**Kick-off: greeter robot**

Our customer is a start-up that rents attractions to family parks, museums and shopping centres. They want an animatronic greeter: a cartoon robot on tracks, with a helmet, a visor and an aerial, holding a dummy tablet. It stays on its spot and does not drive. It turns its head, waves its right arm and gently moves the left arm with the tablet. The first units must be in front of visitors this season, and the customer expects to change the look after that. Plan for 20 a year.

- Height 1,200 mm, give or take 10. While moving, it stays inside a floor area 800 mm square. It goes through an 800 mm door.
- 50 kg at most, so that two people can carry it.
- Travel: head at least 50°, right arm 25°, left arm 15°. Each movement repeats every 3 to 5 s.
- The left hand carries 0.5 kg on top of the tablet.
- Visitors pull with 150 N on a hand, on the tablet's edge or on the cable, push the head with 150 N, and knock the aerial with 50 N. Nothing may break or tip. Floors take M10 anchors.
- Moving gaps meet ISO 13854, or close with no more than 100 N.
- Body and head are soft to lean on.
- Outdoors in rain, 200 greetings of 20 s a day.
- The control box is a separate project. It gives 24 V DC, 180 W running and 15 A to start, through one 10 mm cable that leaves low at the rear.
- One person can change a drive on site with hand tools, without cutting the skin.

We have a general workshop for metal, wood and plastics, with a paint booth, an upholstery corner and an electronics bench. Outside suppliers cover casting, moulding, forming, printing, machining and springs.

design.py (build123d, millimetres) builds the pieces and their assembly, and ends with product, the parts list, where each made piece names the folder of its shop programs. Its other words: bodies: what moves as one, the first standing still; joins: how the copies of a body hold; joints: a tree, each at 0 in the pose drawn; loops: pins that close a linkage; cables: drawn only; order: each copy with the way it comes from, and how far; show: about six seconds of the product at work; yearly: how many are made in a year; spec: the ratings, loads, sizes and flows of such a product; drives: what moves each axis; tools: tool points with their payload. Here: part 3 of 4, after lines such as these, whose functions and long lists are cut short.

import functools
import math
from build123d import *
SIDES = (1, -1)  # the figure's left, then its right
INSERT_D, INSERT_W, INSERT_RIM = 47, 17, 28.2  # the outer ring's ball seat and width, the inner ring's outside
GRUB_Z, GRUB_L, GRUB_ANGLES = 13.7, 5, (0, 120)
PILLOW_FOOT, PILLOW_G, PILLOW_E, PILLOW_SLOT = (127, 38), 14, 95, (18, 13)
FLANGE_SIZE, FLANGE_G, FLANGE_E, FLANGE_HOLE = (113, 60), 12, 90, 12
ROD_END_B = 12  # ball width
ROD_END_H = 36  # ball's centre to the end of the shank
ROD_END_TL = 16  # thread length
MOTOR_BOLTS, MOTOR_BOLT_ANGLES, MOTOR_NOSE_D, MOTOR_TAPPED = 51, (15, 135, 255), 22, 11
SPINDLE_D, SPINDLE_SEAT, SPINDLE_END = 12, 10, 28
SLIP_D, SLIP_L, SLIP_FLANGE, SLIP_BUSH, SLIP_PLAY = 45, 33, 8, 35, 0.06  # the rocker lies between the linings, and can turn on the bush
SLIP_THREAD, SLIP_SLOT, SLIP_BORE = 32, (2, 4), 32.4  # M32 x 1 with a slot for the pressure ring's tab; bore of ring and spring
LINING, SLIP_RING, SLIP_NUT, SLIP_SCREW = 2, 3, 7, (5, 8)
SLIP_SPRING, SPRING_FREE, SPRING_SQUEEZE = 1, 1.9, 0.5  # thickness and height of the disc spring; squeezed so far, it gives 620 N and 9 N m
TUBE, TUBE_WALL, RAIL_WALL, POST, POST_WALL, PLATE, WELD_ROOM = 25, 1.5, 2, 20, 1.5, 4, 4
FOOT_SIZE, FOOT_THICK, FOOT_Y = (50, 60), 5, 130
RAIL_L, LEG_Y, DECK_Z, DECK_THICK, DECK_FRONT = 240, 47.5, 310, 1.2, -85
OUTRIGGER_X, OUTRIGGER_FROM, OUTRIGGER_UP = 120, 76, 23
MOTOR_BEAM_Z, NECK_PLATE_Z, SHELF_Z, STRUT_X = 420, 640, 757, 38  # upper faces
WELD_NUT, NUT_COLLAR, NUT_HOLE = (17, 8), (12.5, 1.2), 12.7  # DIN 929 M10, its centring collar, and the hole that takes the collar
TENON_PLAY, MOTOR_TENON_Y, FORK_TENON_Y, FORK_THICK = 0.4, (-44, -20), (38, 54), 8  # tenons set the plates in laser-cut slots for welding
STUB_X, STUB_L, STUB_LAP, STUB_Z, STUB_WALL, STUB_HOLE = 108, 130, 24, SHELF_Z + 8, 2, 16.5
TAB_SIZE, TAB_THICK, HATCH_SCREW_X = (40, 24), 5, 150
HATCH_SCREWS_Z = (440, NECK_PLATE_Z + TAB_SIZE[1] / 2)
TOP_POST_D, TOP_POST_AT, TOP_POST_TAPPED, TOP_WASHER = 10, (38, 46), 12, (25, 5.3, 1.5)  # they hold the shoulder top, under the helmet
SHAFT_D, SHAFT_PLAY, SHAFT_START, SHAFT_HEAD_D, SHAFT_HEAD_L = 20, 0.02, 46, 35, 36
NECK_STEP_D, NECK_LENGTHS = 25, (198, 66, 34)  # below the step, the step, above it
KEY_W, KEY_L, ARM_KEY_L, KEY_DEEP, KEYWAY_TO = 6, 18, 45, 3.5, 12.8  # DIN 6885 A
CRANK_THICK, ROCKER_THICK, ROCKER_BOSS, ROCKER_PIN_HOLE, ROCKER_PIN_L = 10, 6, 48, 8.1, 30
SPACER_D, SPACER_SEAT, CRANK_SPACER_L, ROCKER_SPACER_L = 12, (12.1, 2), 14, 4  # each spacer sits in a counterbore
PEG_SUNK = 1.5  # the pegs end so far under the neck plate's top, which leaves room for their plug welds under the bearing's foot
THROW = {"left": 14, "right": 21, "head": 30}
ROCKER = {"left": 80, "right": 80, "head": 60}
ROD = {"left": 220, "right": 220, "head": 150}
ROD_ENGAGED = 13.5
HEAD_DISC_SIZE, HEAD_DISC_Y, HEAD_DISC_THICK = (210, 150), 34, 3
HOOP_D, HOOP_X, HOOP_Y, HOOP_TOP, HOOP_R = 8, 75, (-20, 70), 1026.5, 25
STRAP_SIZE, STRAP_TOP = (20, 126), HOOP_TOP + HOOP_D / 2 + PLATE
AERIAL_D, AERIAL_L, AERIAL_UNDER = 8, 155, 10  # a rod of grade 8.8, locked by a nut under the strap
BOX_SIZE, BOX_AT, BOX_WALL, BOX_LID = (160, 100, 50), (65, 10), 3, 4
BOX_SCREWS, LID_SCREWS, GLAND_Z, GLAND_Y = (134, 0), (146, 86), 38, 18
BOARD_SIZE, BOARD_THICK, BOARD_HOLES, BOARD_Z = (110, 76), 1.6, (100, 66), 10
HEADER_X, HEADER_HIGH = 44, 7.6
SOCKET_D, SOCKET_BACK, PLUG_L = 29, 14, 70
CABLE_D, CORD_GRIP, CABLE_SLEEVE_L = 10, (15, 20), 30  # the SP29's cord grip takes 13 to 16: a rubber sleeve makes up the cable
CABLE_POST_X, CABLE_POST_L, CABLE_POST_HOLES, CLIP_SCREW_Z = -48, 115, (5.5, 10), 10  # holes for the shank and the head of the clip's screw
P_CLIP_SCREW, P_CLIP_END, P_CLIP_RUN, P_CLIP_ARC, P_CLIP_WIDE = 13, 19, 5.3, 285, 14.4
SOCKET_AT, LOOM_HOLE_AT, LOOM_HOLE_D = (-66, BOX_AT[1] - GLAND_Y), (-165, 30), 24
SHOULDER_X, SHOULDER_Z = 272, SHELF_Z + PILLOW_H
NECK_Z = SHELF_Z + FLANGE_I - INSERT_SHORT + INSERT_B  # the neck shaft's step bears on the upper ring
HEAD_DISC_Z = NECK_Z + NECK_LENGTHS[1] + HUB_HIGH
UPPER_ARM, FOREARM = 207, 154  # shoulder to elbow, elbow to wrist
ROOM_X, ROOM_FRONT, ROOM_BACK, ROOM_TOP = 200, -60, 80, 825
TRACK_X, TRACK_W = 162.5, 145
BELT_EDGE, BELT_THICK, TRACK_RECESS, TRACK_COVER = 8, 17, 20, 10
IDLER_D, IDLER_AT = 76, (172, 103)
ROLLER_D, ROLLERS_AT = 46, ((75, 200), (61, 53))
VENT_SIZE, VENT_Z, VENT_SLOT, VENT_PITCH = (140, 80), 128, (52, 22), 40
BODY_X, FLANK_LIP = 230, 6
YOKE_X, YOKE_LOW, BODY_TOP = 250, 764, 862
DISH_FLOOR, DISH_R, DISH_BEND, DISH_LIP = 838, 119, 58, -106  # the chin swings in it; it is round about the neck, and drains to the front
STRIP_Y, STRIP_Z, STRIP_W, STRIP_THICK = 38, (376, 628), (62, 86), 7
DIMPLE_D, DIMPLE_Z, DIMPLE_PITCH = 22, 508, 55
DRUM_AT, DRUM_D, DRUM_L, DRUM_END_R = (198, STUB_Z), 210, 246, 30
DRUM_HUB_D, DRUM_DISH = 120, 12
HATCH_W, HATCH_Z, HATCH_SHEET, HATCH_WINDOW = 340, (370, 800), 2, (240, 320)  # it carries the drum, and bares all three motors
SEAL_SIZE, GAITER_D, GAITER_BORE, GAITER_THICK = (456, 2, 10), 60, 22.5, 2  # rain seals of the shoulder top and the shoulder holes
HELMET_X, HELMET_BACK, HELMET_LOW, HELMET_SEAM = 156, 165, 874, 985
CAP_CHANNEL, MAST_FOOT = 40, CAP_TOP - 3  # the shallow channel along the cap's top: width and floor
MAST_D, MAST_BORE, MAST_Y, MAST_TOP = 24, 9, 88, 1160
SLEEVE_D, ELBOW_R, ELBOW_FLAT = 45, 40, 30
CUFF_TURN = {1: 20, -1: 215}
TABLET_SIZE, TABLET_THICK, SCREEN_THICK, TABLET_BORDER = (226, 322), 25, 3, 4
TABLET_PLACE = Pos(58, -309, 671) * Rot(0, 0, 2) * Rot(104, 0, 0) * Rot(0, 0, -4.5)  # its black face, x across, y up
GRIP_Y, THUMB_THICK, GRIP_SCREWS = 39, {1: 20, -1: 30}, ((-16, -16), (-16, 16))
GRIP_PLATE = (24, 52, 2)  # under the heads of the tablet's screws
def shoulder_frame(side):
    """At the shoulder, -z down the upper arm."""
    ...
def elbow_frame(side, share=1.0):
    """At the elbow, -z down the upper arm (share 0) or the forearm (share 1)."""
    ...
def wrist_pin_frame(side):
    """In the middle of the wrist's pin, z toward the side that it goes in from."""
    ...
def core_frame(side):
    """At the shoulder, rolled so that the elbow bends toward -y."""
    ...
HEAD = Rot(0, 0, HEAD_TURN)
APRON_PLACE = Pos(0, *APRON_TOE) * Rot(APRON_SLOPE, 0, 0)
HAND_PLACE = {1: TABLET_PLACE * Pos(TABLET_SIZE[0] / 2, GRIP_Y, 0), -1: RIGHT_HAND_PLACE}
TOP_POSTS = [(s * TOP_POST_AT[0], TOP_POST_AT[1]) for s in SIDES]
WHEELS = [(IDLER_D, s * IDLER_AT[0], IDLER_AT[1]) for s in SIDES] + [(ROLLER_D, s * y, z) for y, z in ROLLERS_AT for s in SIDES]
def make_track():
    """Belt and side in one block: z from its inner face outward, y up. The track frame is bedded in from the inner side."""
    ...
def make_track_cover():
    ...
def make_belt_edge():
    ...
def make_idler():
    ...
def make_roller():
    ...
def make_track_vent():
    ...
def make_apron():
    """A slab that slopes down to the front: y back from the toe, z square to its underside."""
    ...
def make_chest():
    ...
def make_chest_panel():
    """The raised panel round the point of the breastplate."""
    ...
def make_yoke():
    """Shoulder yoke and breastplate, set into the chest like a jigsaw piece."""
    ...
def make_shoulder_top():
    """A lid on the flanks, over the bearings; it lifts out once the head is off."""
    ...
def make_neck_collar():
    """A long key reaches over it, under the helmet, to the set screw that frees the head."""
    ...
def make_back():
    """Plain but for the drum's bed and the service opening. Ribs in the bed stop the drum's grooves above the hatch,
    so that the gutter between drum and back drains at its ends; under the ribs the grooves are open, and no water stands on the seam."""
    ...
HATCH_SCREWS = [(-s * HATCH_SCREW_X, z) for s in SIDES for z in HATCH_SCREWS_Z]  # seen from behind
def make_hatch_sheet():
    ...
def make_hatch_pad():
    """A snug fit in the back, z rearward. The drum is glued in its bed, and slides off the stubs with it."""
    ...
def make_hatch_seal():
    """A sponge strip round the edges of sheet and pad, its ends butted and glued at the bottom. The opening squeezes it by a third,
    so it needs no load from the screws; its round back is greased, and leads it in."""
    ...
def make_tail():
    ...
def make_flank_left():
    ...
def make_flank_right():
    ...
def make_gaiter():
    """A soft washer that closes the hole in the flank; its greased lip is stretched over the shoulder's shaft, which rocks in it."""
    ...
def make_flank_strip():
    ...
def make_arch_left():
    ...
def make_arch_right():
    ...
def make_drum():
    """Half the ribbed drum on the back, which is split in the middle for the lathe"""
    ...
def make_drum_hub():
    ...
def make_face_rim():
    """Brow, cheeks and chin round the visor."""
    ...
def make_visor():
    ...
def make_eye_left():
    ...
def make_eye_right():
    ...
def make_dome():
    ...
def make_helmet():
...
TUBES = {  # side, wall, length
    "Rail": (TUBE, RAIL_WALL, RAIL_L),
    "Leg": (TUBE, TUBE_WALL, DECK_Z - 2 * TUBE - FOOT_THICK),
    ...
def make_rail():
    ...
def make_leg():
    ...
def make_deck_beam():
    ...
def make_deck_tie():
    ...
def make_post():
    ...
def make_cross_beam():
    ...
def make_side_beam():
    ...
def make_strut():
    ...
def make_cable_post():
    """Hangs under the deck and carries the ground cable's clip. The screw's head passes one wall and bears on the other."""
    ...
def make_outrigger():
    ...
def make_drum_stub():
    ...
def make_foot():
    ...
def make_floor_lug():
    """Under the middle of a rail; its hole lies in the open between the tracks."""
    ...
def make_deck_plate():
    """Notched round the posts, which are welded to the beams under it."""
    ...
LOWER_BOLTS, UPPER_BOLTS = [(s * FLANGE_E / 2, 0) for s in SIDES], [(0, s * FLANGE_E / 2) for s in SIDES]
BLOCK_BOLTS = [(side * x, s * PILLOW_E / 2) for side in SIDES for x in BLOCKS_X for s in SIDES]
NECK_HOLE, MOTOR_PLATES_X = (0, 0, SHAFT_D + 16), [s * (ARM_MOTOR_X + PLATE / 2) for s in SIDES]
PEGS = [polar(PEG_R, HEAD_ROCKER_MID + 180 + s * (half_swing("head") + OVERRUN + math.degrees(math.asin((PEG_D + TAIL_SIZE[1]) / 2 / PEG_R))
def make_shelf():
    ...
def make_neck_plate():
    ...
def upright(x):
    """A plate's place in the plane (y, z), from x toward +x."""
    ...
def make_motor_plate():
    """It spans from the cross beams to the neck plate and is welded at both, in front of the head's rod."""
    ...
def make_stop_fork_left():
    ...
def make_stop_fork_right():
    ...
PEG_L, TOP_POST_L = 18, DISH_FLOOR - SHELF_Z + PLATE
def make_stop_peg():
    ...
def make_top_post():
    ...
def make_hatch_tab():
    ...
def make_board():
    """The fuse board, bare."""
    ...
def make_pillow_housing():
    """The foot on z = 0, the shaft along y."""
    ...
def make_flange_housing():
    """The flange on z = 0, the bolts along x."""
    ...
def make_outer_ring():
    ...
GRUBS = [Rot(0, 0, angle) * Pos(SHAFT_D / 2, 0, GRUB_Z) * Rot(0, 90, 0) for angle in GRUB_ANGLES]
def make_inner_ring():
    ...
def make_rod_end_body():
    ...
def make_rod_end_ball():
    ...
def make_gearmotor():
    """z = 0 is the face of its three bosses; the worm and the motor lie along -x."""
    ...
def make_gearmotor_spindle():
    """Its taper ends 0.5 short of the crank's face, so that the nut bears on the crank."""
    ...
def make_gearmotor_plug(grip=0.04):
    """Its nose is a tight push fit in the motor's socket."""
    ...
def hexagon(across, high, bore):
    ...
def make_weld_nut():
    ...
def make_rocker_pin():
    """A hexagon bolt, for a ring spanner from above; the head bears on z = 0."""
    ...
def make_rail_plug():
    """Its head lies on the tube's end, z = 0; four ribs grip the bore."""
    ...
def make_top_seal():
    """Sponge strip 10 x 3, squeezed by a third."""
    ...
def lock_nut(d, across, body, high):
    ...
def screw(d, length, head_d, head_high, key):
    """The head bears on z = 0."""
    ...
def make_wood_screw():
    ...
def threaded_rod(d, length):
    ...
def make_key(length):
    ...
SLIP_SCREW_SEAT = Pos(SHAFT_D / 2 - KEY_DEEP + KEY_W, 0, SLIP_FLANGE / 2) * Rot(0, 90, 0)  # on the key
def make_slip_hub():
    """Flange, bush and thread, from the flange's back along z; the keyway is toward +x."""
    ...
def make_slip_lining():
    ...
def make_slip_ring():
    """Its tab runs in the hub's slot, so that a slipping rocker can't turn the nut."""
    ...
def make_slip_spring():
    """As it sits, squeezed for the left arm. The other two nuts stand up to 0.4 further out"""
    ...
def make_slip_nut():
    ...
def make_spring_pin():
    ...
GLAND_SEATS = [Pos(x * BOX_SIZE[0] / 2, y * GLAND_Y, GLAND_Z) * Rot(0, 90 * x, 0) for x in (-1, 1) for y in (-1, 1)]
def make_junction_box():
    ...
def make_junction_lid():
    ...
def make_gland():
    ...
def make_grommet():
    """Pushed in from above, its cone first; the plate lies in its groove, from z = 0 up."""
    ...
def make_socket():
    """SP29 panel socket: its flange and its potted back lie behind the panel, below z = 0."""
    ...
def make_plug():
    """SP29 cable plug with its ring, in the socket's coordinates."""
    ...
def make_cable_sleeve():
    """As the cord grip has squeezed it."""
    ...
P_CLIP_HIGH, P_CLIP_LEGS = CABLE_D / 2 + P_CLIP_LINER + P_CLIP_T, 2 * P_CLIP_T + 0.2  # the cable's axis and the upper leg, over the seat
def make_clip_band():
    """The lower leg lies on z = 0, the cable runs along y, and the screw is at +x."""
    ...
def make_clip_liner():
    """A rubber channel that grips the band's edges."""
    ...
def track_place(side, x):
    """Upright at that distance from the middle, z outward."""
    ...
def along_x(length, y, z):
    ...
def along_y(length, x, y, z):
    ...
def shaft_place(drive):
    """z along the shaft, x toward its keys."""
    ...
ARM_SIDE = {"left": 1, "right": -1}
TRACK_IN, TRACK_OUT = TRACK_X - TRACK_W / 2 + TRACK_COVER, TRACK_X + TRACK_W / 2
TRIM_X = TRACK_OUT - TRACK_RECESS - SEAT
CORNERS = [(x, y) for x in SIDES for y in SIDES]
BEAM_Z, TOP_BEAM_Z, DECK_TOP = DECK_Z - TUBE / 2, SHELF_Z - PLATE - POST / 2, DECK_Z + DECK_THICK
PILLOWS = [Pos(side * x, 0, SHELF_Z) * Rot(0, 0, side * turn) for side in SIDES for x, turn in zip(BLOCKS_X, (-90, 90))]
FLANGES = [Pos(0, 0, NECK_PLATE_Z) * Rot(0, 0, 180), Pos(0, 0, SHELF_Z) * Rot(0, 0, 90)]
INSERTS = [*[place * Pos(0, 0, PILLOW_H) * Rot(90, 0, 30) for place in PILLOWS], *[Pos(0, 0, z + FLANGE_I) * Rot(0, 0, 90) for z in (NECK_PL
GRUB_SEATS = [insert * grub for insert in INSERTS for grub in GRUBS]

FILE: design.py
BLOCK_SEATS = [Pos(x, y, SHELF_Z + PILLOW_G) for x, y in BLOCK_BOLTS]
NECK_BOLTS = [*[(*at, NECK_PLATE_Z) for at in LOWER_BOLTS], *[(*at, SHELF_Z) for at in UPPER_BOLTS]]
FLANGE_SEATS = [Pos(x, y, z + FLANGE_G) for x, y, z in NECK_BOLTS]
WELD_NUTS = [Pos(x, y, z - PLATE - WELD_NUT[1]) for x, y, z in (*NECK_BOLTS, *[(*at, SHELF_Z) for at in BLOCK_BOLTS])]
ARM_KEY_SEATS = [shaft_place(k) * key_seat(ARM_KEY_X) for k in ARM_SIDE]
NECK_KEY_SEATS = [shaft_place("head") * key_seat(z) for z in NECK_KEYS_Z]
SLIP_HUBS = [*[shaft_place(k) * Pos(0, 0, ROCKER_X - SLIP_MIDDLE) for k in ARM_SIDE], shaft_place("head") * Pos(0, 0, HEAD_ROCKER_Z + SLIP_MIDDLE - NECK_Z) * Rot(180, 0, 0)]
RAIL_ENDS = [Pos(x * TRACK_X, y * RAIL_L / 2, FOOT_THICK + TUBE / 2) * Rot(-90 * y, 0, 0) for x, y in CORNERS]
ROD_ENDS = [rod_end_place(k, end) for k in DRIVES for end in (0, 1)]
HATCH_PLACE = Plane((0, ROOM_BACK, 0), x_dir=(-1, 0, 0), z_dir=(0, 1, 0)).location
BOX_PLACE = Pos(*BOX_AT, DECK_TOP)
SOCKET_PLACE = Pos(*SOCKET_AT, DECK_TOP) * Rot(180, 0, 0)
CABLE_POST_PLACE = Pos(CABLE_POST_X, ROOM_BACK - TUBE / 2, DECK_Z - TUBE - CABLE_POST_L)
P_CLIP_PLACE = CABLE_POST_PLACE * Plane((-POST / 2, 0, CLIP_SCREW_Z + P_CLIP_SCREW), x_dir=(0, 0, -1), z_dir=(-1, 0, 0)).location
HEAD_DISC_TOP = HEAD_DISC_Z + HEAD_DISC_THICK
AERIAL_TOP = STRAP_TOP - PLATE - AERIAL_UNDER + AERIAL_L
WASHER_M10, THIN_NUT, SET_SCREW_L = 2, 4, 6
ROD_L = {k: ROD[k] - 2 * (ROD_END_H - ROD_ENGAGED) for k in DRIVES}

if __name__ == "__main__":
    foot, rail, leg, deck_beam, deck_tie, outrigger = make_foot(), make_rail(), make_leg(), make_deck_beam(), make_deck_tie(), make_outrigger()
    post, cross_beam, side_beam, strut, motor_plate = make_post(), make_cross_beam(), make_side_beam(), make_strut(), make_motor_plate()
    peg, stub, tab, weld_nut = make_stop_peg(), make_drum_stub(), make_hatch_tab(), make_weld_nut()
    lug, rail_plug, seal, gaiter, arm_sleeve, rocker_spacer = make_floor_lug(), make_rail_plug(), make_top_seal(), make_gaiter(), make_arm_sleeve(), make_rocker_spacer()
    pillow, flange, outer_ring, inner_ring, m6x5 = make_pillow_housing(), make_flange_housing(), make_outer_ring(), make_inner_ring(), screw(6, GRUB_L, 6, 0, 3)
    motor, spindle, motor_plug, spacer = make_gearmotor(), make_gearmotor_spindle(), make_gearmotor_plug(), make_crank_spacer()
    rod_end, ball, shaft, key, arm_key, pin = make_rod_end_body(), make_rod_end_ball(), make_shoulder_shaft(), make_key(KEY_L), make_key(ARM_KEY_L), make_spring_pin()
    slip_hub, lining, slip_ring, slip_spring, slip_nut = make_slip_hub(), make_slip_lining(), make_slip_ring(), make_slip_spring(), make_slip_nut()
    arm_rocker, arm_stop, slip_screw = make_arm_rocker(), make_arm_stop(), screw(*SLIP_SCREW, 5, 0, 2.5)
    m10x30, m10x25, m8x35, m8x30, m6x12 = screw(10, 30, 16, 10, 8), screw(10, 25, 16, 10, 8), screw(8, 35, 13, 8, 6), make_rocker_pin(), screw(6, 12, 10, 6, 5)
    button6, m6x6, m5x10, m5x8 = screw(6, 12, 10.5, 3.3, 4), screw(6, SET_SCREW_L, 6, 0, 3), screw(5, 10, 9.5, 2.75, 3), screw(5, 8, 9.5, 2.75, 3)
    m4x12, m3x8, top_post, top_washer = screw(4, 12, 7, 4, 3), screw(3, 8, 5.6, 2.4, 2), make_top_post(), sleeve(*TOP_WASHER)
    washer10, nut8, thin_nut8, nut4 = sleeve(20, 10.5, WASHER_M10), hexagon(13, 6.8, 8), hexagon(13, THIN_NUT, 8), lock_nut(4, 7, 3.2, 5)
    hoop, gland, wood_screw = make_cage_hoop(), make_gland(), make_wood_screw()
    track, track_cover, belt_edge, idler, roller, vent = make_track(), make_track_cover(), make_belt_edge(), make_idler(), make_roller(), make_track_vent()
    strip, drum, drum_hub, cap, upper_arm, forearm = make_flank_strip(), make_drum(), make_drum_hub(), make_shoulder_cap(), make_upper_arm(), make_forearm()
    elbow_left, elbow_right = make_elbow_left(), make_elbow_right()
    assembly = Compound(children=[
        *[Pos(x * TRACK_X, y * FOOT_Y, 0) * foot for x, y in CORNERS],  # Foot
        *[Rot(0, 0, 90 - 90 * s) * lug for s in SIDES],  # Floor lug
        *[along_y(RAIL_L, s * TRACK_X, 0, FOOT_THICK + TUBE / 2) * rail for s in SIDES],  # Rail
        *[place * rail_plug for place in RAIL_ENDS],  # Rail plug
        *[Pos(x * TRACK_X, y * LEG_Y, FOOT_THICK + TUBE) * leg for x, y in CORNERS],  # Leg
        *[along_x(2 * ROOM_X, y, BEAM_Z) * deck_beam for y in (ROOM_FRONT + TUBE / 2, ROOM_BACK - TUBE / 2)],  # Deck beam
        *[along_y(TUBES["Deck tie"][2], s * TRACK_X, ROOM_Y, BEAM_Z) * deck_tie for s in SIDES],  # Deck tie
        *[APRON_PLACE * Pos(s * OUTRIGGER_X, OUTRIGGER_FROM, OUTRIGGER_UP) * Rot(-90, 0, 0) * outrigger for s in SIDES],  # Outrigger

        CABLE_POST_PLACE * make_cable_post(),  # Cable post-1
        Pos(0, 0, DECK_Z) * make_deck_plate(),  # Deck plate-1
        *[Pos(s * (ROOM_X - POST / 2), y, DECK_Z) * post for s in SIDES for y in POSTS_Y],  # Post
        *[along_x(TUBES["Cross beam"][2], y, z) * cross_beam for y, z in ((POSTS_Y[0], MOTOR_BEAM_Z - POST / 2), (POSTS_Y[1], MOTOR_BEAM_Z - POST / 2), (POSTS_Y[1], TOP_BEAM_Z))],  # Cross beam
        *[along_y(TUBES["Side beam"][2], s * (ROOM_X - POST / 2), ROOM_Y, TOP_BEAM_Z) * side_beam for s in SIDES],  # Side beam
        *[upright(x - PLATE / 2) * motor_plate for x in MOTOR_PLATES_X],  # Motor plate
        Pos(0, 0, NECK_PLATE_Z - PLATE) * make_neck_plate(),  # Neck plate-1
        *[Pos(p.X, p.Y, NECK_PLATE_Z - PEG_SUNK - PEG_L) * peg for p in PEGS],  # Stop peg
        *[Pos(s * STRUT_X, POSTS_Y[0], NECK_PLATE_Z) * strut for s in SIDES],  # Strut
        Pos(0, 0, SHELF_Z - PLATE) * make_shelf(),  # Shelf-1
        upright(ARM_STOP_X - FORK_THICK / 2) * Pos(0, SHOULDER_Z) * make_stop_fork_left(),  # Stop fork left-1
        upright(-ARM_STOP_X - FORK_THICK / 2) * Pos(0, SHOULDER_Z) * make_stop_fork_right(),  # Stop fork right-1
        *[Pos(s * STUB_X, ROOM_BACK - STUB_LAP, STUB_Z) * Rot(-90, 0, 0) * stub for s in SIDES],  # Drum stub
        *[HATCH_PLACE * Pos(-s * (ROOM_X - POST), z, -TAB_THICK) * Rot(0, 0, 90 - 90 * s) * tab for s in SIDES for z in HATCH_SCREWS_Z],  # Hatch tab
        *[Pos(x, y, SHELF_Z - PLATE) * top_post for x, y in TOP_POSTS],  # Top post
        *[place * weld_nut for place in WELD_NUTS],  # Weld nut
        *[place * pillow for place in PILLOWS],  # Pillow block
        *[place * outer_ring for place in INSERTS[:4]],  # Pillow block outer ring
        *[place * inner_ring for place in INSERTS[:4]],  # Pillow block inner ring
        *[place * flange for place in FLANGES],  # Flange unit
        *[place * outer_ring for place in INSERTS[4:]],  # Flange unit outer ring
        *[place * inner_ring for place in INSERTS[4:]],  # Flange unit inner ring
        *[place * Pos(0, 0, GRUB_L - SHAFT_PLAY / 2) * m6x5 for place in GRUB_SEATS],  # Grub screw
        *[place * washer10 for place in BLOCK_SEATS],  # Bearing washer
        *[place * Pos(0, 0, WASHER_M10) * m10x30 for place in BLOCK_SEATS],  # Block bolt
        *[place * m10x25 for place in FLANGE_SEATS],  # Flange bolt
        *[MOTOR[k] * motor for k in DRIVES],  # Gearmotor
        *[crank_place(k) * spindle for k in DRIVES],  # Gearmotor spindle
        *[MOTOR[k] * motor_plug for k in DRIVES],  # Motor plug
        *[MOTOR[k] * Pos(polar(MOTOR_BOLTS / 2, a)) * Pos(0, 0, PLATE) * button6 for k in DRIVES for a in MOTOR_BOLT_ANGLES],  # Motor screw
        crank_place("left") * Pos(0, 0, SPINDLE_SEAT) * make_crank_left(),  # Crank left-1
        crank_place("right") * Pos(0, 0, SPINDLE_SEAT) * make_crank_right(),  # Crank right-1
        crank_place("head") * Pos(0, 0, SPINDLE_SEAT) * make_crank_head(),  # Crank head-1
        *[crank_place(k) * Pos(0, 0, SPINDLE_SEAT + CRANK_THICK) * Rot(0, 0, 30) * nut8 for k in DRIVES],  # Spindle nut
        *[crank_place(k) * Pos(THROW[k], 0, CRANK_SEAT_Z) * spacer for k in DRIVES],  # Crank spacer
        *[crank_place(k) * Pos(THROW[k], 0, BALL_Z + ROD_END_B / 2) * m8x35 for k in DRIVES],  # Crank pin
        *[place * rod_end for place in ROD_ENDS],  # Rod end
        *[place * ball for place in ROD_ENDS],  # Rod end ball
        *[place * Pos(0, 0, -ROD_END_H - THIN_NUT) * thin_nut8 for place in ROD_ENDS],  # Lock nut
        *[rod_end_place(k, 0) * Pos(0, 0, ROD_ENGAGED - ROD_END_H) * threaded_rod(8, ROD_L[k]) for k in ARM_SIDE],  # Arm rod
        rod_end_place("head", 0) * Pos(0, 0, ROD_ENGAGED - ROD_END_H) * threaded_rod(8, ROD_L["head"]),  # Head rod-1
        *[ROCKER_PLACE[k] * Pos(ROCKER[k], 0, ROCKER_THICK / 2 - SPACER_SEAT[1]) * rocker_spacer for k in DRIVES],  # Rocker spacer
        *[rocker_pin_place(k) * m8x30 for k in DRIVES],  # Rocker pin
        *[rocker_pin_place(k, 1) * nut8 for k in DRIVES],  # Rocker nut
        *[ROCKER_PLACE[k] * arm_rocker for k in ARM_SIDE],  # Arm rocker
        ROCKER_PLACE["head"] * make_head_rocker(),  # Head rocker-1
        *[place * slip_hub for place in SLIP_HUBS],  # Slip hub
        *[place * Pos(0, 0, z) * lining for place in SLIP_HUBS for z in SLIP_LININGS],  # Slip lining
        *[place * Pos(0, 0, SLIP_RING_Z) * slip_ring for place in SLIP_HUBS],  # Slip ring
        *[place * Pos(0, 0, SLIP_RING_Z + SLIP_RING) * slip_spring for place in SLIP_HUBS],  # Slip spring
        *[place * Pos(0, 0, SLIP_NUT_Z) * slip_nut for place in SLIP_HUBS],  # Slip nut
        *[place * SLIP_SCREW_SEAT * Pos(0, 0, SLIP_SCREW[1]) * slip_screw for place in SLIP_HUBS],  # Slip screw
        *[shaft_place(k) * Pos(0, 0, ARM_STOP_X) * Rot(90 - 90 * side, 0, 0) * arm_stop for k, side in ARM_SIDE.items()],  # Arm stop
        shaft_place("head") * Pos(0, 0, NECK_STOP_Z - NECK_Z) * make_neck_stop(),  # Neck stop-1
        *[shaft_place(k) * shaft for k in ARM_SIDE],  # Shoulder shaft
        shaft_place("head") * make_neck_shaft(),  # Neck shaft-1
        *[shaft_place(k) * Pos(0, 0, ARM_SLEEVE_X) * arm_sleeve for k in ARM_SIDE],  # Arm sleeve
        Pos(0, 0, NECK_SLEEVE_Z) * make_neck_sleeve(),  # Neck sleeve-1
        *[place * arm_key for place in ARM_KEY_SEATS],  # Arm key
        *[place * key for place in NECK_KEY_SEATS],  # Key
        NECK_KEY_SEATS[1] * Pos(0, 0, KEY_W + SET_SCREW_L) * m6x6,  # Set screw-1
        shaft_place("head") * Pos(0, 0, NECK_LENGTHS[1]) * make_head_hub(),  # Head hub-1
        HEAD * Pos(0, 0, HEAD_DISC_Z) * make_head_disc(),  # Head disc-1
        *[HEAD * place * Pos(0, 0, HEAD_DISC_TOP) * m6x12 for place in HUB_SCREWS],  # Hub screw
        *[HEAD * Pos(0, y, HEAD_DISC_Z) * hoop for y in HOOP_Y],  # Cage hoop
        HEAD * Pos(0, 0, STRAP_TOP - PLATE) * make_cage_strap(),  # Cage strap-1
        HEAD * Pos(0, MAST_Y, AERIAL_TOP) * threaded_rod(AERIAL_D, AERIAL_L),  # Aerial rod-1
        HEAD * Pos(0, MAST_Y, STRAP_TOP - PLATE) * Rot(180, 0, 0) * nut8,  # Aerial nut-1
        core_frame(1) * make_core_left(),  # Core left-1
        core_frame(-1) * make_core_right(),  # Core right-1
        *[shoulder_frame(s) * Rot(90, 0, 0) * pin for s in SIDES],  # Spring pin
        *[wrist_pin_frame(s) * pin for s in SIDES],  # Wrist pin
        BOX_PLACE * make_junction_box(),  # Junction box-1
        BOX_PLACE * Pos(0, 0, BOX_SIZE[2]) * make_junction_lid(),  # Junction lid-1
        BOX_PLACE * Pos(0, 0, BOARD_Z) * make_board(),  # Fuse board-1
        *[BOX_PLACE * place * Pos(0, 0, BOX_WALL) * m4x12 for place in GridLocations(*BOX_SCREWS, 2, 1)],  # Box screw
        *[BOX_PLACE * place * Pos(0, 0, -DECK_THICK) * Rot(180, 0, 30) * nut4 for place in GridLocations(*BOX_SCREWS, 2, 1)],  # Box nut
        *[BOX_PLACE * place * Pos(0, 0, BOARD_Z + BOARD_THICK) * m3x8 for place in GridLocations(*BOARD_HOLES, 2, 2)],  # Board screw
        *[BOX_PLACE * place * Pos(0, 0, BOX_SIZE[2] + BOX_LID) * m4x12 for place in GridLocations(*LID_SCREWS, 2, 2)],  # Lid screw
        *[BOX_PLACE * place * gland for place in GLAND_SEATS],  # Cable gland
        Pos(*LOOM_HOLE_AT, NECK_PLATE_Z - PLATE) * make_grommet(),  # Grommet-1
        SOCKET_PLACE * make_socket(),  # Socket-1
        SOCKET_PLACE * Pos(0, 0, DECK_THICK) * hexagon(34, 5, SOCKET_D),  # Socket nut-1
        SOCKET_PLACE * make_plug(),  # Cable plug-1
        SOCKET_PLACE * Pos(0, 0, PLUG_L - CORD_GRIP[1]) * make_cable_sleeve(),  # Cable sleeve-1
        P_CLIP_PLACE * make_clip_band(),  # Clip band-1
        P_CLIP_PLACE * make_clip_liner(),  # Clip liner-1
        P_CLIP_PLACE * Pos(P_CLIP_SCREW, 0, -POST_WALL) * Rot(180, 0, 0) * screw(5, 12, 8.5, 5, 4),  # Clip screw-1
        P_CLIP_PLACE * Pos(P_CLIP_SCREW, 0, P_CLIP_LEGS) * Rot(0, 0, 30) * lock_nut(5, 8, 4.7, 6.2),  # Clip nut-1
        *[track_place(s, TRACK_IN) * track for s in SIDES],  # Track
        *[track_place(s, TRACK_IN) * Rot(0, 180, 0) * track_cover for s in SIDES],  # Track cover
        *[track_place(s, TRACK_OUT - BELT_EDGE) * belt_edge for s in SIDES],  # Belt edge
        *[track_place(s, TRIM_X) * Pos(y, z) * idler for s in SIDES for d, y, z in WHEELS if d == IDLER_D],  # Idler
        *[track_place(s, TRIM_X) * Pos(y, z) * roller for s in SIDES for d, y, z in WHEELS if d == ROLLER_D],  # Roller
        *[track_place(s, TRIM_X) * Pos(0, VENT_Z) * vent for s in SIDES],  # Track vent
        APRON_PLACE * make_apron(),  # Apron-1
        Pos() * make_chest(),  # Chest-1
        Pos() * make_chest_panel(),  # Chest panel-1
        Pos() * make_yoke(),  # Yoke-1
        Pos() * make_shoulder_top(),  # Shoulder top-1
        *[Pos(0, ROOM_Y + s * (ROOM_DEEP - SEAL_SIZE[1]) / 2, ROOM_TOP) * seal for s in SIDES],  # Top seal
        Pos(0, 0, DISH_FLOOR) * make_neck_collar(),  # Neck collar-1
        *[Pos(x, y, DISH_FLOOR) * top_washer for x, y in TOP_POSTS],  # Top washer
        *[Pos(x, y, DISH_FLOOR + TOP_WASHER[2]) * m5x10 for x, y in TOP_POSTS],  # Top screw
        Pos() * make_back(),  # Back-1
        Pos() * make_tail(),  # Tail-1
        HATCH_PLACE * make_hatch_sheet(),  # Hatch sheet-1
        HATCH_PLACE * Pos(0, 0, HATCH_SHEET) * make_hatch_pad(),  # Hatch pad-1
        HATCH_PLACE * make_hatch_seal(),  # Hatch seal-1
        *[HATCH_PLACE * Pos(*at, HATCH_SHEET) * m5x8 for at in HATCH_SCREWS],  # Hatch screw
        Pos() * make_flank_left(),  # Flank left-1
        Pos() * make_flank_right(),  # Flank right-1
        *[Pos(0, 0, SHOULDER_Z) * track_place(s, ROOM_X - GAITER_THICK) * gaiter for s in SIDES],  # Gaiter
        *[Pos(0, STRIP_Y, DIMPLE_Z) * track_place(s, BODY_X) * strip for s in SIDES],  # Flank strip
        Pos(YOKE_X, 0, 0) * make_arch_left(),  # Arch left-1
        Pos(-YOKE_X, 0, 0) * make_arch_right(),  # Arch right-1
        *[Pos(0, *DRUM_AT) * Rot(0, 90 * s, 0) * drum for s in SIDES],  # Drum
        *[Pos(s * (DRUM_L - DRUM_DISH), *DRUM_AT) * Rot(0, 90 * s, 0) * drum_hub for s in SIDES],  # Drum hub
        HEAD * make_helmet(),  # Helmet-1
        HEAD * make_dome(),  # Dome-1
        HEAD * make_face_rim(),  # Face rim-1
        HEAD * make_visor(),  # Visor-1
        HEAD * make_eye_left(),  # Eye left-1
        HEAD * make_eye_right(),  # Eye right-1
        HEAD * Pos(HELMET_X, 0, 0) * make_ear_left(),  # Ear left-1
        HEAD * Pos(-HELMET_X, 0, 0) * make_ear_right(),  # Ear right-1
        HEAD * make_helmet_cap(),  # Helmet cap-1
        HEAD * Pos(0, MAST_Y, MAST_FOOT) * make_mast(),  # Mast-1
        HEAD * make_vane(),  # Vane-1
        *[shoulder_frame(s) * Rot(0, 0, 90 - 90 * s) * cap for s in SIDES],  # Shoulder cap
        *[shoulder_frame(s) * Pos(0, 0, ELBOW_FLAT - UPPER_ARM) * upper_arm for s in SIDES],  # Upper arm
        *[elbow_frame(1, 0.5) * Rot(90, 0, turn) * elbow_left for turn in (0, 180)],  # Elbow left
        *[elbow_frame(-1, 0.5) * Rot(90, 0, turn) * elbow_right for turn in (0, 180)],  # Elbow right
        *[elbow_frame(s) * Rot(180, 0, CUFF_TURN[s]) * forearm for s in SIDES],  # Forearm
        HAND_PLACE[1] * make_hand_left(),  # Hand left-1
        HAND_PLACE[-1] * make_hand_right(),  # Hand right-1
        TABLET_PLACE * make_tablet(),  # Tablet-1
        TABLET_PLACE * make_tablet_face(),  # Tablet face-1
        HAND_PLACE[1] * Pos(GRIP_SCREWS[0][0], 0, -TABLET_THICK - SCREEN_THICK - THUMB_THICK[1]) * Rot(180, 0, 0) * make_grip_plate(),  # Grip plate-1
        *[HAND_PLACE[1] * Pos(x, y, -TABLET_THICK - SCREEN_THICK - THUMB_THICK[1] - GRIP_PLATE[2]) * Rot(180, 0, 0) * wood_screw for x, y in GRIP_SCREWS],  # Tablet screw
    ])


# ---------------------------------------------------------------- product


def copies(name, *numbers):
    return [f"{name}-{n}" for n in numbers]


def every(name, count):
    return copies(name, *range(1, count + 1))


def made(material, finish, *names):
    return {name: {"folder": name.lower().replace(" ", "_"), "material": material, "finish": finish} for name in names}


def bought(name, material, finish, grams, threads=()):
    return {"bought": name, "material": material, "finish": finish, "grams": grams, "threads": list(threads)}


def point(place, *offset):
    return [round(v, 3) for v in (place * Pos(*offset)).position]


def way(place, *direction):
    return [round(v, 6) for v in (place * Pos(*direction)).position - place.position]


def thread(male, d, pitch, place, start, end):
    return {"male": male, "d": d, "pitch": pitch, "from": point(place, 0, 0, start), "to": point(place, 0, 0, end)}


def put(names, direction=None, travel=60):
    step = {"put": [names] if isinstance(names, str) else names}
    return {**step, "from": list(direction), "travel": travel} if direction else step


def group(name, steps, direction, travel):
    return [{"group": name, "steps": steps}, put(f"@{name}", direction, travel)]


def joined(kind, one, *others):
    return [[one, other, kind] for other in others]


UP, DOWN, FRONT, REAR = (0, 0, 1), (0, 0, -1), (0, -1, 0), (0, 1, 0)
BLACK, PALE, MID, GREY, SLATE, WHITE, ORANGE = (f"{c} paint" for c in ("#15171a", "#d5d7dc", "#a9abb0", "#8a9496", "#66727a", "#f2f2f4", "#f6a838"))
PRIMER = "#7a3524 paint"
PILLOW_NAME = "UCP204 pillow block with sealed ball bearing UC204, 12.8 kN"
FLANGE_NAME = "UCFL204 two-bolt flange unit with sealed ball bearing UC204, 12.8 kN"
ROD_END_NAME = "female rod end M8, right-hand, bore 8, 10 kN"
MOTOR_NAME = "wiper motor 24 V DC 40 W with 60:1 worm gear, 6 N m, knurled 1:3 taper with M8, insulated return and potential-free park switch"
SLIP_NAME = "friction slip hub (torque limiter) 45 x 33, 2 to 10 N m, bore 20 H7 with keyway, for a plate of 6"
CLIP_NAME = "P-clip 10 mm, band 12 wide, rubber-lined steel, M5"
BOX_NAME = "ABS junction box 160 x 100 x 54"
SOCKET_NAME = "sealed keyed 12-pole panel socket SP29, IP68, 10 A a pin, with potted lead"
GRUB_THREADS = [thread(False, 6, 1, grub, 0, (INSERT_RIM - SHAFT_D) / 2) for grub in GRUBS]

FOAM_GRADE = "closed-cell EVA foam, 150 kg/m3"
PIECES = {
    **made("mild steel S235", PRIMER, "Foot", *TUBES, "Outrigger", "Deck plate", "Motor plate", "Neck plate", "Stop peg", "Shelf", "Stop fork left", "Stop fork right", "Drum stub", "Hatch tab", "Top post"),
    **made("mild steel S235", PRIMER, "Head disc", "Cage hoop", "Cage strap"),
    **made("mild steel S235", BLACK, "Floor lug", "Cable post"),
    **made("steel C45", PRIMER, "Core left", "Core right"),
    **made("aluminium 5052-H32", "aluminium", "Hatch sheet"),
    **made("mild steel S235", "zinc steel", "Crank left", "Crank right", "Crank head", "Crank spacer", "Rocker spacer", "Arm sleeve", "Neck sleeve"),
    **made("aluminium 6061-T6", "aluminium", "Head hub"),
    **made("steel C45", "zinc steel", "Shoulder shaft", "Neck shaft", "Arm stop", "Neck stop"),
    **made("stainless steel 304", "stainless steel", "Arm rocker", "Head rocker", "Grip plate"),
    **made("foam", BLACK, "Track", "Track cover", "Visor"),
    **made("foam", GREY, "Belt edge", "Idler", "Roller", "Flank left", "Flank right", "Drum hub"),
    **made("foam", PALE, "Track vent", "Apron", "Chest panel", "Yoke", "Shoulder top", "Back", "Tail", "Hatch pad", "Flank strip", "Face rim", "Helmet cap"),
    **made("foam", MID, "Chest"),
    **made("foam", SLATE, "Arch left", "Arch right", "Neck collar", "Vane"),
    **made("foam", WHITE, "Eye left", "Eye right", "Mast", "Upper arm"),
    **made("foam", ORANGE, "Drum", "Helmet", "Dome", "Ear left", "Ear right", "Forearm"),
    **made("PA12", SLATE, "Shoulder cap", "Elbow left", "Elbow right"),
    **made("PA12", PALE, "Hand left", "Hand right"),
    **made("rubber EPDM", "black rubber", "Gaiter"),
    **made("plywood", MID, "Tablet"),
    **made("acrylic", "black plastic", "Tablet face"),
    **made("FR4", "green plastic", "Fuse board"),
    "Weld nut": bought("hexagon weld nut DIN 929 M10, plain steel", "mild steel S235", PRIMER, 10, [thread(False, 10, 1.5, Pos(), 0, WELD_NUT[1] + NUT_COLLAR[1])]),
    "Pillow block": bought(PILLOW_NAME, "cast iron", "green paint", 500),
    "Pillow block outer ring": bought(PILLOW_NAME, "bearing steel 100Cr6 with rubber seals", "bright steel", 88),
    "Pillow block inner ring": bought(PILLOW_NAME, "bearing steel 100Cr6", "bright steel", 72, GRUB_THREADS),
    "Flange unit": bought(FLANGE_NAME, "cast iron", "green paint", 300),
    "Flange unit outer ring": bought(FLANGE_NAME, "bearing steel 100Cr6 with rubber seals", "bright steel", 88),
    "Flange unit inner ring": bought(FLANGE_NAME, "bearing steel 100Cr6", "bright steel", 72, GRUB_THREADS),
    "Gearmotor": bought(MOTOR_NAME, "aluminium A380", "dark grey paint", 1300, [thread(False, 6, 1, Pos(polar(MOTOR_BOLTS / 2, a)), 0, -MOTOR_TAPPED) for a in MOTOR_BOLT_ANGLES]),
    "Gearmotor spindle": bought(MOTOR_NAME, "steel C45", "bright steel", 46, [thread(True, 8, 1.25, Pos(), SPINDLE_SEAT + CRANK_THICK - 0.5, SPINDLE_END)]),
    "Motor plug": bought("sealed 4-way plug for wiper motor, keyed, 10 A", "PA6", "black plastic", 6),
    "Rod end": bought(ROD_END_NAME, "zinc steel", "zinc steel", 32.7, [thread(False, 8, 1.25, Pos(), -ROD_END_H, ROD_END_TL - ROD_END_H)]),
    "Rod end ball": bought(ROD_END_NAME, "bearing steel", "chrome", 10.3),
    "Key": bought("parallel key DIN6885 A 6 x 6 x 18, steel C45", "steel C45", "bright steel", 4.7),
    "Arm key": bought("parallel key DIN6885 A 6 x 6 x 45, steel C45", "steel C45", "bright steel", 12.4),
    "Slip hub": bought(SLIP_NAME, "steel C45", "zinc steel", 180, [
        thread(True, SLIP_THREAD, 1, Pos(), SLIP_RING_Z + 1, SLIP_L), thread(False, SLIP_SCREW[0], 0.8, SLIP_SCREW_SEAT, 0.3, 10),
    ]),
    "Slip lining": bought("friction lining 45 x 35 x 2 of the slip hub", "phenolic friction lining", "dark grey plastic", 2.4),
    "Slip ring": bought("pressure ring of the slip hub", "steel C45", "zinc steel", 18),
    "Slip spring": bought(f"disc spring 45 x 32.4 x 1 of the slip hub, free height {SPRING_FREE}, 700 N", "spring steel", "blackened steel", 6),
    "Slip nut": bought("slotted adjusting nut M32 x 1 of the slip hub", "steel C45", "zinc steel", 41, [thread(False, SLIP_THREAD, 1, Pos(), 0, SLIP_NUT)]),
    **{name: bought("roll pin 5 x 35, slotted spring steel", "spring steel", "blackened steel", 3.2) for name in ("Spring pin", "Wrist pin")},
    "Rail plug": bought("tube end plug or cap, plug for tube 25 x 25 x 1-2.5", "polyethylene", "black plastic", 3.7),
    "Top seal": bought("self-adhesive EPDM sponge strip 10 x 3, cut to 456", "EPDM foam", "black rubber", 2),
    "Hatch seal": bought("self-adhesive closed-cell EPDM sponge strip 10 x 6, half round, cut to 1480", "EPDM foam", "black rubber", 12),
    "Junction box": bought(BOX_NAME, "ABS", "light grey plastic", 150, [
        *[thread(False, 4, 0.7, p, BOX_SIZE[2], BOX_SIZE[2] - 12) for p in GridLocations(*LID_SCREWS, 2, 2)],
        *[thread(False, 3, 0.5, p, BOARD_Z, BOARD_Z - 8) for p in GridLocations(*BOARD_HOLES, 2, 2)],
        *[thread(False, 16, 1.5, p, 0, -7) for p in GLAND_SEATS],
    ]),
    "Junction lid": bought("lid of the " + BOX_NAME, "ABS", "light grey plastic", 65),
    "Top washer": bought("penny washer 5.3 x 25 x 1.5", "zinc steel", "zinc steel", 5.5),
    "Grommet": bought("push-in rubber grommet, bore 16, for a 24 hole in 4 plate", "EPDM rubber", "black rubber", 3),
    "Socket": bought(SOCKET_NAME, "PA6", "black plastic", 26, [thread(True, SOCKET_D, 1.5, Pos(), 0, 18)]),
    "Socket nut": bought("nut M29 x 1.5 of the SP29 panel socket", "PA6", "black plastic", 2, [thread(False, SOCKET_D, 1.5, Pos(), 0, 5)]),
    "Cable plug": bought("sealed keyed 12-pole cable plug SP29 with screw ring and cord grip for 13 to 16, IP68, 10 A a pin", "PA6", "black plastic", 48, [thread(False, SOCKET_D, 1.5, Pos(), 8, 18)]),
    "Cable sleeve": bought("rubber reducing sleeve 16 x 10 x 30, for a 10 cable in a cord grip for 13 to 16", "CR rubber", "black rubber", 4),
    "Clip band": bought(CLIP_NAME, "zinc steel", "zinc steel", 5.4),
    "Clip liner": {**bought(CLIP_NAME, "rubber", "black rubber", 1.1), "flexible": True},
    **{name: {"bought": size} for name, size in {
        "Bearing washer": "ISO7089 M10", "Block bolt": "ISO4762 M10x30", "Flange bolt": "ISO4762 M10x25", "Motor screw": "ISO7380 M6x12",
        "Spindle nut": "ISO4032 M8", "Crank pin": "ISO4762 M8x35", "Lock nut": "ISO4035 M8", "Rocker pin": f"ISO4017 M8x{ROCKER_PIN_L}", "Rocker nut": "ISO4032 M8",
        "Arm rod": f"ROD M8x{ROD_L['left']:g}", "Head rod": f"ROD M8x{ROD_L['head']:g}", "Aerial rod": f"ROD M8x{AERIAL_L}",
        "Grub screw": "ISO4026 M6x5", "Set screw": "ISO4026 M6x6", "Slip screw": "ISO4026 M5x8", "Clip screw": "ISO4762 M5x12", "Clip nut": "ISO7040 M5",
        "Hub screw": "ISO4762 M6x12", "Box screw": "ISO4762 M4x12", "Box nut": "ISO10511 M4", "Board screw": "ISO7045 M3x8",
        "Aerial nut": "ISO4032 M8", "Top screw": "ISO7380 M5x10", "Lid screw": "ISO4762 M4x12", "Cable gland": "GLAND M16", "Hatch screw": "ISO7380 M5x8", "Tablet screw": "WOOD 4x40",
    }.items()},
}

NUMBER = {k: n for n, k in enumerate(DRIVES, 1)}
LIMB = {"left": "left arm", "right": "right arm", "head": "head"}
AXIS = {"left": "left shoulder", "right": "right shoulder", "head": "neck"}
LINK_ROD = {"left": "Arm rod-1", "right": "Arm rod-2", "head": "Head rod-1"}
ROCKER_NAME = {"left": "Arm rocker-1", "right": "Arm rocker-2", "head": "Head rocker-1"}
CAGE = ["Head disc-1", *every("Cage hoop", 2), "Cage strap-1"]

HEAD_SKIN = [f"{name}-1" for name in ("Helmet", "Dome", "Face rim", "Visor", "Eye left", "Eye right", "Ear left", "Ear right", "Helmet cap", "Mast", "Vane")]
TABLET = ["Tablet-1", "Tablet face-1", "Grip plate-1", *every("Tablet screw", 2)]


def slip_pack(drive):
    """In the order in which they go onto the hub."""
    n = NUMBER[drive]
    return [f"Slip hub-{n}", f"Slip lining-{2 * n - 1}", ROCKER_NAME[drive], f"Slip lining-{2 * n}", f"Slip ring-{n}", f"Slip spring-{n}", f"Slip nut-{n}"]


def bodies_of(drive):
    n = NUMBER[drive]
    limb = [f"Rod end ball-{2 * n}", f"Rocker spacer-{n}", f"Rocker pin-{n}", f"Rocker nut-{n}", *slip_pack(drive), f"Slip screw-{n}", *copies("Grub screw", *range(4 * n - 3, 4 * n + 1))]
    if drive == "head":
        limb += ["Neck shaft-1", "Neck sleeve-1", "Neck stop-1", *every("Flange unit inner ring", 2), *every("Key", 2), "Set screw-1", "Head hub-1", *every("Hub screw", 4), *CAGE, "Aerial rod-1", "Aerial nut-1", *HEAD_SKIN]
    else:
        limb += [f"{name}-{n}" for name in ("Shoulder shaft", "Arm sleeve", "Arm stop", "Arm key", "Spring pin", "Wrist pin", "Shoulder cap", "Upper arm", "Forearm")]
        limb += [*copies("Pillow block inner ring", 2 * n - 1, 2 * n), f"Core {drive}-1", *every(f"Elbow {drive}", 2), f"Hand {drive}-1", *TABLET * (drive == "left")]
    return {
        LIMB[drive]: limb,
        f"{drive} crank": [f"Gearmotor spindle-{n}", f"Crank {drive}-1", f"Spindle nut-{n}", f"Crank spacer-{n}", f"Crank pin-{n}", f"Rod end ball-{2 * n - 1}"],
        f"{drive} rod": [LINK_ROD[drive], *copies("Rod end", 2 * n - 1, 2 * n), *copies("Lock nut", 2 * n - 1, 2 * n)],
    }


def joints_of(drive):
    spin = way(MOTOR[drive], 0, 0, 1)
    return [
        {"name": AXIS[drive], "type": "hinge", "on": "frame", "moves": LIMB[drive], "at": point(ROCKER_PLACE[drive], 0, 0, 0), "axis": UP if drive == "head" else (-1, 0, 0), "range": stroke(drive)},
        {"name": f"{drive} crank", "type": "hinge", "on": "frame", "moves": f"{drive} crank", "at": point(MOTOR[drive], 0, 0, 0), "axis": spin},
        {"name": f"{drive} rod", "type": "hinge", "on": f"{drive} crank", "moves": f"{drive} rod", "at": point(rod_end_place(drive, 0), 0, 0, 0), "axis": spin},
    ]


# MIG fillet welds; the weld nuts go on their plates beforehand.
# The stop pegs are held square in a jig, plug-welded from above and ground flush. They have no bead below, where the neck's stop lever swings.
WELDS = [
    *[j for n in (1, 2) for j in joined("weld", f"Rail-{n}", f"Floor lug-{n}", *copies("Foot", 2 * n - 1, 2 * n), *copies("Leg", 2 * n - 1, 2 * n))],
    *[j for n in (1, 2) for j in joined("weld", f"Deck tie-{n}", f"Leg-{2 * n - 1}", *every("Deck beam", 2))],
    *joined("weld", "Deck beam-1", *copies("Leg", 2, 4), *every("Outrigger", 2)),
    *joined("weld", "Deck beam-2", "Cable post-1"),
    *joined("weld", "Deck plate-1", *every("Deck beam", 2), *every("Deck tie", 2)),
    *[j for n in (1, 2) for j in joined("weld", f"Deck beam-{n}", *copies("Post", n, n + 2))],
    *joined("weld", "Cross beam-1", *copies("Post", 1, 3), *every("Motor plate", 2)),
    *joined("weld", "Cross beam-2", *copies("Post", 2, 4), *every("Motor plate", 2)),
    *joined("weld", "Cross beam-3", *copies("Post", 2, 4)),
    *[j for n in (1, 2) for j in joined("weld", f"Side beam-{n}", *copies("Post", 2 * n - 1, 2 * n))],
    *joined("weld", "Neck plate-1", *every("Post", 4), *every("Motor plate", 2), *every("Stop peg", 2), *every("Strut", 2), *copies("Weld nut", 1, 2)),
    *joined("weld", "Shelf-1", *every("Post", 4), "Cross beam-3", *every("Side beam", 2), *every("Strut", 2), "Stop fork left-1", "Stop fork right-1", *every("Drum stub", 2), *every("Top post", 2), *copies("Weld nut", *range(3, 13))),
    *[j for n in (1, 2) for j in joined("weld", f"Post-{2 * n}", *copies("Hatch tab", 2 * n - 1, 2 * n))],
    *[j for plate_name in ("Head disc-1", "Cage strap-1") for j in joined("weld", plate_name, *every("Cage hoop", 2))],
]

# Polyurethane adhesive on primed steel, foam and print.
GLUED = [
    *[j for n in (1, 2) for j in joined("glue", f"Track-{n}", f"Rail-{n}", *copies("Leg", 2 * n - 1, 2 * n), f"Track cover-{n}", f"Belt edge-{n}", f"Track vent-{n}", *copies("Idler", 2 * n - 1, 2 * n), *copies("Roller", *range(4 * n - 3, 4 * n + 1)))],
    *joined("glue", "Apron-1", *every("Outrigger", 2), "Flank left-1", "Flank right-1"),
    *joined("glue", "Chest-1", *copies("Post", 1, 3), "Cross beam-1", "Chest panel-1", "Yoke-1", "Flank left-1", "Flank right-1"),
    *joined("glue", "Shoulder top-1", "Neck collar-1", *every("Top seal", 2)),
    *[j for k in ARM_SIDE for j in joined("glue", f"Arch {k}-1", "Yoke-1", "Back-1")],
    *joined("glue", "Back-1", *copies("Post", 2, 4), "Tail-1", "Flank left-1", "Flank right-1"),
    *joined("glue", "Flank left-1", *copies("Post", 1, 2), "Flank strip-1", "Gaiter-1"),
    *joined("glue", "Flank right-1", *copies("Post", 3, 4), "Flank strip-2", "Gaiter-2"),
    *[j for n in (1, 2) for j in joined("glue", f"Drum-{n}", "Hatch pad-1", f"Drum hub-{n}")],
    *joined("glue", "Drum-1", "Drum-2"),
    *joined("glue", "Hatch pad-1", "Hatch sheet-1", "Hatch seal-1"),
    *joined("glue", "Helmet-1", "Head disc-1", "Dome-1", "Face rim-1", "Ear left-1", "Ear right-1"),
    *joined("glue", "Dome-1", "Cage strap-1", "Face rim-1", "Helmet cap-1"),
    *joined("glue", "Visor-1", "Face rim-1", "Eye left-1", "Eye right-1"),
    *joined("glue", "Mast-1", "Helmet cap-1", "Vane-1"),
    *joined("glue", "Aerial rod-1", "Helmet cap-1", "Vane-1"),
    *[j for n, k in enumerate(ARM_SIDE, 1) for j in joined("glue", f"Core {k}-1", f"Upper arm-{n}", *every(f"Elbow {k}", 2), f"Forearm-{n}", f"Hand {k}-1")],
    *joined("glue", "Tablet-1", "Tablet face-1"),
    *[j for n in (1, 2) for j in joined("glue", f"Forearm-{n}", ("Hand left-1", "Hand right-1")[n - 1])],
]

# Pins, nuts and screws of the three drives and their slip hubs turn or shake, and go in with medium threadlocker, which has no join of its own
# A drop of it keeps each spacer in its counterbore until the pin is in.
FITTED = [
    *[j for n, k in enumerate(ARM_SIDE, 1) for j in joined("press", f"Spring pin-{n}", f"Shoulder shaft-{n}", f"Core {k}-1")],
    *[j for n, k in enumerate(ARM_SIDE, 1) for j in joined("press", f"Wrist pin-{n}", f"Hand {k}-1", f"Core {k}-1")],
    *[[f"Shoulder cap-{n}", f"Core {k}-1", "snap"] for n, k in enumerate(ARM_SIDE, 1)],
    *[[f"Crank {k}-1", f"Crank spacer-{n}", "glue"] for k, n in NUMBER.items()],
    *[[ROCKER_NAME[k], f"Rocker spacer-{n}", "glue"] for k, n in NUMBER.items()],
    *[[f"Gearmotor-{n}", f"Motor plug-{n}", "press"] for n in (1, 2, 3)],
    *joined("press", "Cable plug-1", "Cable sleeve-1"),
    *[j for n in (1, 2) for j in joined("press", f"Rail-{n}", *copies("Rail plug", 2 * n - 1, 2 * n))],
]


def frame_steps():
    def nutted(name, direction, *numbers):
        return [put(f"{name}-1"), put(copies("Weld nut", *numbers), direction)]

    tracks = [s for n in (1, 2) for s in group(f"track frame {n}", [
        put(f"Rail-{n}"), put([f"Floor lug-{n}", *copies("Foot", 2 * n - 1, 2 * n)], DOWN), put(copies("Leg", 2 * n - 1, 2 * n), UP),
    ], DOWN, 60)]
    return [
        put("Deck beam-1"), put(every("Deck tie", 2), REAR), put("Deck beam-2", REAR), put(every("Outrigger", 2), FRONT), put("Cable post-1", DOWN), *tracks,
        put(every("Post", 4), UP), put("Deck plate-1", UP, 460), put(copies("Cross beam", 1, 2), UP, 320), put(every("Motor plate", 2), UP, 320),
        *group("neck plate", [*nutted("Neck plate", DOWN, 1, 2), put(every("Stop peg", 2), DOWN)], UP, 160),
        put(every("Hatch tab", 4), REAR), put(every("Strut", 2), UP), put(every("Side beam", 2), UP), put("Cross beam-3", UP),
        *group("shelf", [*nutted("Shelf", DOWN, *range(3, 13)), put(["Stop fork left-1", "Stop fork right-1"], UP), put(every("Drum stub", 2), UP), put(every("Top post", 2), UP)], UP, 60),
    ]


def unit(name, n):
    return [f"{name}-{n}", f"{name} outer ring-{n}", f"{name} inner ring-{n}"]


def slip_steps(drive, path):
    """The hub is packed and set to its torque on the bench, then slid over the key and screwed fast."""
    n, (hub, *pack) = NUMBER[drive], slip_pack(drive)
    place = SLIP_HUBS[n - 1]
    bench = {"group": f"{drive} slip hub", "steps": [put(hub), *[put(name, way(place, 0, 0, 1), 30) for name in pack]]}
    return [bench, {"put": [f"@{drive} slip hub"], "path": path}, put(f"Slip screw-{n}", way(place, 1, 0, 0), 12)]


def grub_steps(drive):
    return [put(f"Grub screw-{n}", way(GRUB_SEATS[n - 1], 0, 0, 1), GRUB_L) for n in range(4 * NUMBER[drive] - 3, 4 * NUMBER[drive] + 1)]


def shoulder_steps(drive):
    n, inward = NUMBER[drive], (-ARM_SIDE[drive], 0, 0)
    steps = [
        put(f"Shoulder shaft-{n}"), put(f"Gaiter-{n}", inward, 170), put(unit("Pillow block", 2 * n), inward, 160), put(f"Arm sleeve-{n}", inward, 120),
        put(f"Arm key-{n}", way(ARM_KEY_SEATS[n - 1], 0, 0, 1), 10), put(f"Arm stop-{n}", inward, 120), *slip_steps(drive, [[100 * inward[0], 0, 0]]),
        put(unit("Pillow block", 2 * n - 1), inward, 60), *grub_steps(drive),
    ]
    bolts = range(4 * n - 3, 4 * n + 1)
    shoulder = [{"group": f"{drive} shoulder", "steps": steps}, {"put": [f"@{drive} shoulder"], "path": [[0, 0, 3], [0, -160, 0]]}]
    return [*shoulder, put(copies("Bearing washer", *bolts), UP, 10), put(copies("Block bolt", *bolts), UP, 35)]


def drive_steps(drive, path):
    n, out, off = NUMBER[drive], way(MOTOR[drive], 0, 0, 1), way(rocker_pin_place(drive), 0, 0, 1)
    ends = [s for m in (2 * n - 1, 2 * n) for s in (put(f"Lock nut-{m}", way(ROD_ENDS[m - 1], 0, 0, 1), 25), put([f"Rod end-{m}", f"Rod end ball-{m}"], way(ROD_ENDS[m - 1], 0, 0, 1), 20))]
    return [
        {"put": [f"Gearmotor-{n}", f"Gearmotor spindle-{n}"], "path": path},
        put(copies("Motor screw", 3 * n - 2, 3 * n - 1, 3 * n), out, 15), put(f"Crank {drive}-1", out, 20), put(f"Spindle nut-{n}", out, 12),
        put(f"Crank spacer-{n}", out, 15), put(f"Rocker spacer-{n}", way(ROCKER_PLACE[drive], 0, 0, 1), 10),
        *group(f"{drive} link", [put(LINK_ROD[drive]), *ends], REAR if drive == "head" else FRONT, 160),
        put(f"Crank pin-{n}", out, 37), put(f"Rocker pin-{n}", off, ROCKER_PIN_L + 2), put(f"Rocker nut-{n}", [-v for v in off], 11), put(f"Motor plug-{n}", way(MOTOR[drive], -1, 0, 0), 20),
    ]


def arm_steps(drive):
    n, side = NUMBER[drive], ARM_SIDE[drive]
    shoulder, along = shoulder_frame(side), way(elbow_frame(side), 0, 0, -1)
    steps = [
        put(f"Core {drive}-1"), put(f"Upper arm-{n}", way(shoulder, 0, 0, 1), 200),
        *[put(f"Elbow {drive}-{m}", way(elbow_frame(side), s, 0, 0)) for m, s in enumerate(SIDES, 1)],
        put(f"Forearm-{n}", along, 200), put(f"Hand {drive}-1", along, 70), put(f"Wrist pin-{n}", way(wrist_pin_frame(side), 0, 0, 1), 70),
    ]
    return [*group(f"{drive} limb", steps, way(shoulder, 0, 0, -1), 50), put(f"Spring pin-{n}", way(shoulder, 0, -1, 0), 45), put(f"Shoulder cap-{n}", way(shoulder, side, 0, 0), 70)]


def track_steps(n, side):
    out = (side, 0, 0)
    trim = [f"Belt edge-{n}", f"Track vent-{n}", *copies("Idler", 2 * n - 1, 2 * n), *copies("Roller", *range(4 * n - 3, 4 * n + 1))]
    return [put(f"Rail plug-{2 * n - 1}", REAR, 20), put(f"Rail plug-{2 * n}", FRONT, 20), put(f"Track-{n}", out, 120), put(f"Track cover-{n}", (-side, 0, 0), 30), put(trim, out, 30)]


ORDER = [
    *frame_steps(),
    {"put": unit("Flange unit", 1), "path": [[0, 0, 5], [0, 160, 0]]}, put(copies("Flange bolt", 1, 2), UP, 140),
    put(unit("Flange unit", 2), UP), put(copies("Flange bolt", 3, 4), UP, 35),
    put("Neck shaft-1", UP, 200), *grub_steps("head"), put("Neck sleeve-1", DOWN, 56), put("Key-1", way(NECK_KEY_SEATS[0], 0, 0, 1), 10),
    {"put": ["Neck stop-1"], "path": [[0, 0, -46], [0, 160, 0]]}, *slip_steps("head", [[0, 0, -38], [0, 160, 0]]),
    *shoulder_steps("left"), *shoulder_steps("right"),
    *group("junction box", [
        put("Junction box-1"), put(copies("Cable gland", 1, 2), (-1, 0, 0), 15), put(copies("Cable gland", 3, 4), (1, 0, 0), 15), put("Fuse board-1", UP), put(every("Board screw", 4), UP),
    ], REAR, 160),
    put(every("Box screw", 2), UP), {"put": every("Box nut", 2), "path": [[0, 0, -40], [0, 160, 0]]}, put("Junction lid-1", REAR, 160), put(every("Lid screw", 4), UP, 15),
    put("Socket-1", UP, 25), {"put": ["Socket nut-1"], "path": [[0, 0, -40], [0, -160, 0]]}, put("Grommet-1", UP, 12),
    *[step for k, side in ARM_SIDE.items() for step in drive_steps(k, [[-side * 7, 0, 0], [0, 0, -5], [side * (6 - SPINDLE_END), 0, 0], [0, 200, 0]])],
    *drive_steps("head", [[0, 0, SPINDLE_END + 1], [-30, 0, 0], [0, 200, 0]]),
    *track_steps(1, 1), *track_steps(2, -1),
    put("Apron-1", way(APRON_PLACE, 0, -1, 0), 160), put("Chest-1", UP, 560), put("Chest panel-1", FRONT), put("Yoke-1", FRONT, 100),
    put("Back-1", REAR, 130), put("Tail-1", REAR), put("Flank left-1", (1, 0, 0), 100), put("Flank right-1", (-1, 0, 0), 100),
    *group("shoulder top", [put("Shoulder top-1"), put("Top seal-1", REAR, 10), put("Top seal-2", FRONT, 10)], UP, 100), put("Neck collar-1", UP), put(every("Top washer", 2), UP, 10), put(every("Top screw", 2), UP, 15),
    put(["Arch left-1", "Flank strip-1"], (1, 0, 0)), put(["Arch right-1", "Flank strip-2"], (-1, 0, 0)),
    *arm_steps("left"),
    *group("tablet", [put("Tablet-1"), put("Tablet face-1", way(TABLET_PLACE, 0, 0, 1))], way(TABLET_PLACE, -1, 0, 0), 80),
    put("Grip plate-1", way(TABLET_PLACE, 0, 0, -1)), put(every("Tablet screw", 2), way(TABLET_PLACE, 0, 0, -1), 42),
    *arm_steps("right"), put("Key-2", way(NECK_KEY_SEATS[1], 0, 0, 1), 10), put("Head hub-1", UP, 120), put("Set screw-1", way(NECK_KEY_SEATS[1], 0, 0, 1), 12),
    *group("cage", [put("Head disc-1"), put(every("Cage hoop", 2), UP), put("Cage strap-1", UP)], UP, 60),
    put(every("Hub screw", 4), UP, 15), put("Aerial rod-1", UP), put("Aerial nut-1", DOWN, 15), put("Helmet-1", UP, 320), put("Dome-1", UP, 200),
    *group("face", [put("Face rim-1"), put("Visor-1", way(HEAD, *FRONT), 120), put(["Eye left-1", "Eye right-1"], way(HEAD, *FRONT))], way(HEAD, *FRONT), 140),
    put("Ear left-1", way(HEAD, 1, 0, 0)), put("Ear right-1", way(HEAD, -1, 0, 0)), put("Helmet cap-1", UP, 130), put("Mast-1", UP, 80), put("Vane-1", UP),
    *group("hatch", [
        put("Hatch sheet-1"), put("Hatch pad-1", REAR), put("Hatch seal-1", FRONT, 15), put("Drum-1", REAR), put("Drum-2", REAR), put("Drum hub-1", (1, 0, 0)), put("Drum hub-2", (-1, 0, 0)),
    ], REAR, 130),
    put(every("Hatch screw", 4), REAR),
    {"group": "cable end", "steps": [put("Cable plug-1"), put("Cable sleeve-1", DOWN, 30)]}, {"put": ["@cable end"], "path": [[0, 0, -150], [0, 340, 0]]},
    {"put": ["Clip band-1", "Clip liner-1"], "path": [[-5, 0, 0], [0, 200, 0]]}, put("Clip screw-1", (1, 0, 0), 34), put("Clip nut-1", (-1, 0, 0), 10),
]

TERMINAL_Z = BOARD_Z + BOARD_THICK + HEADER_HIGH
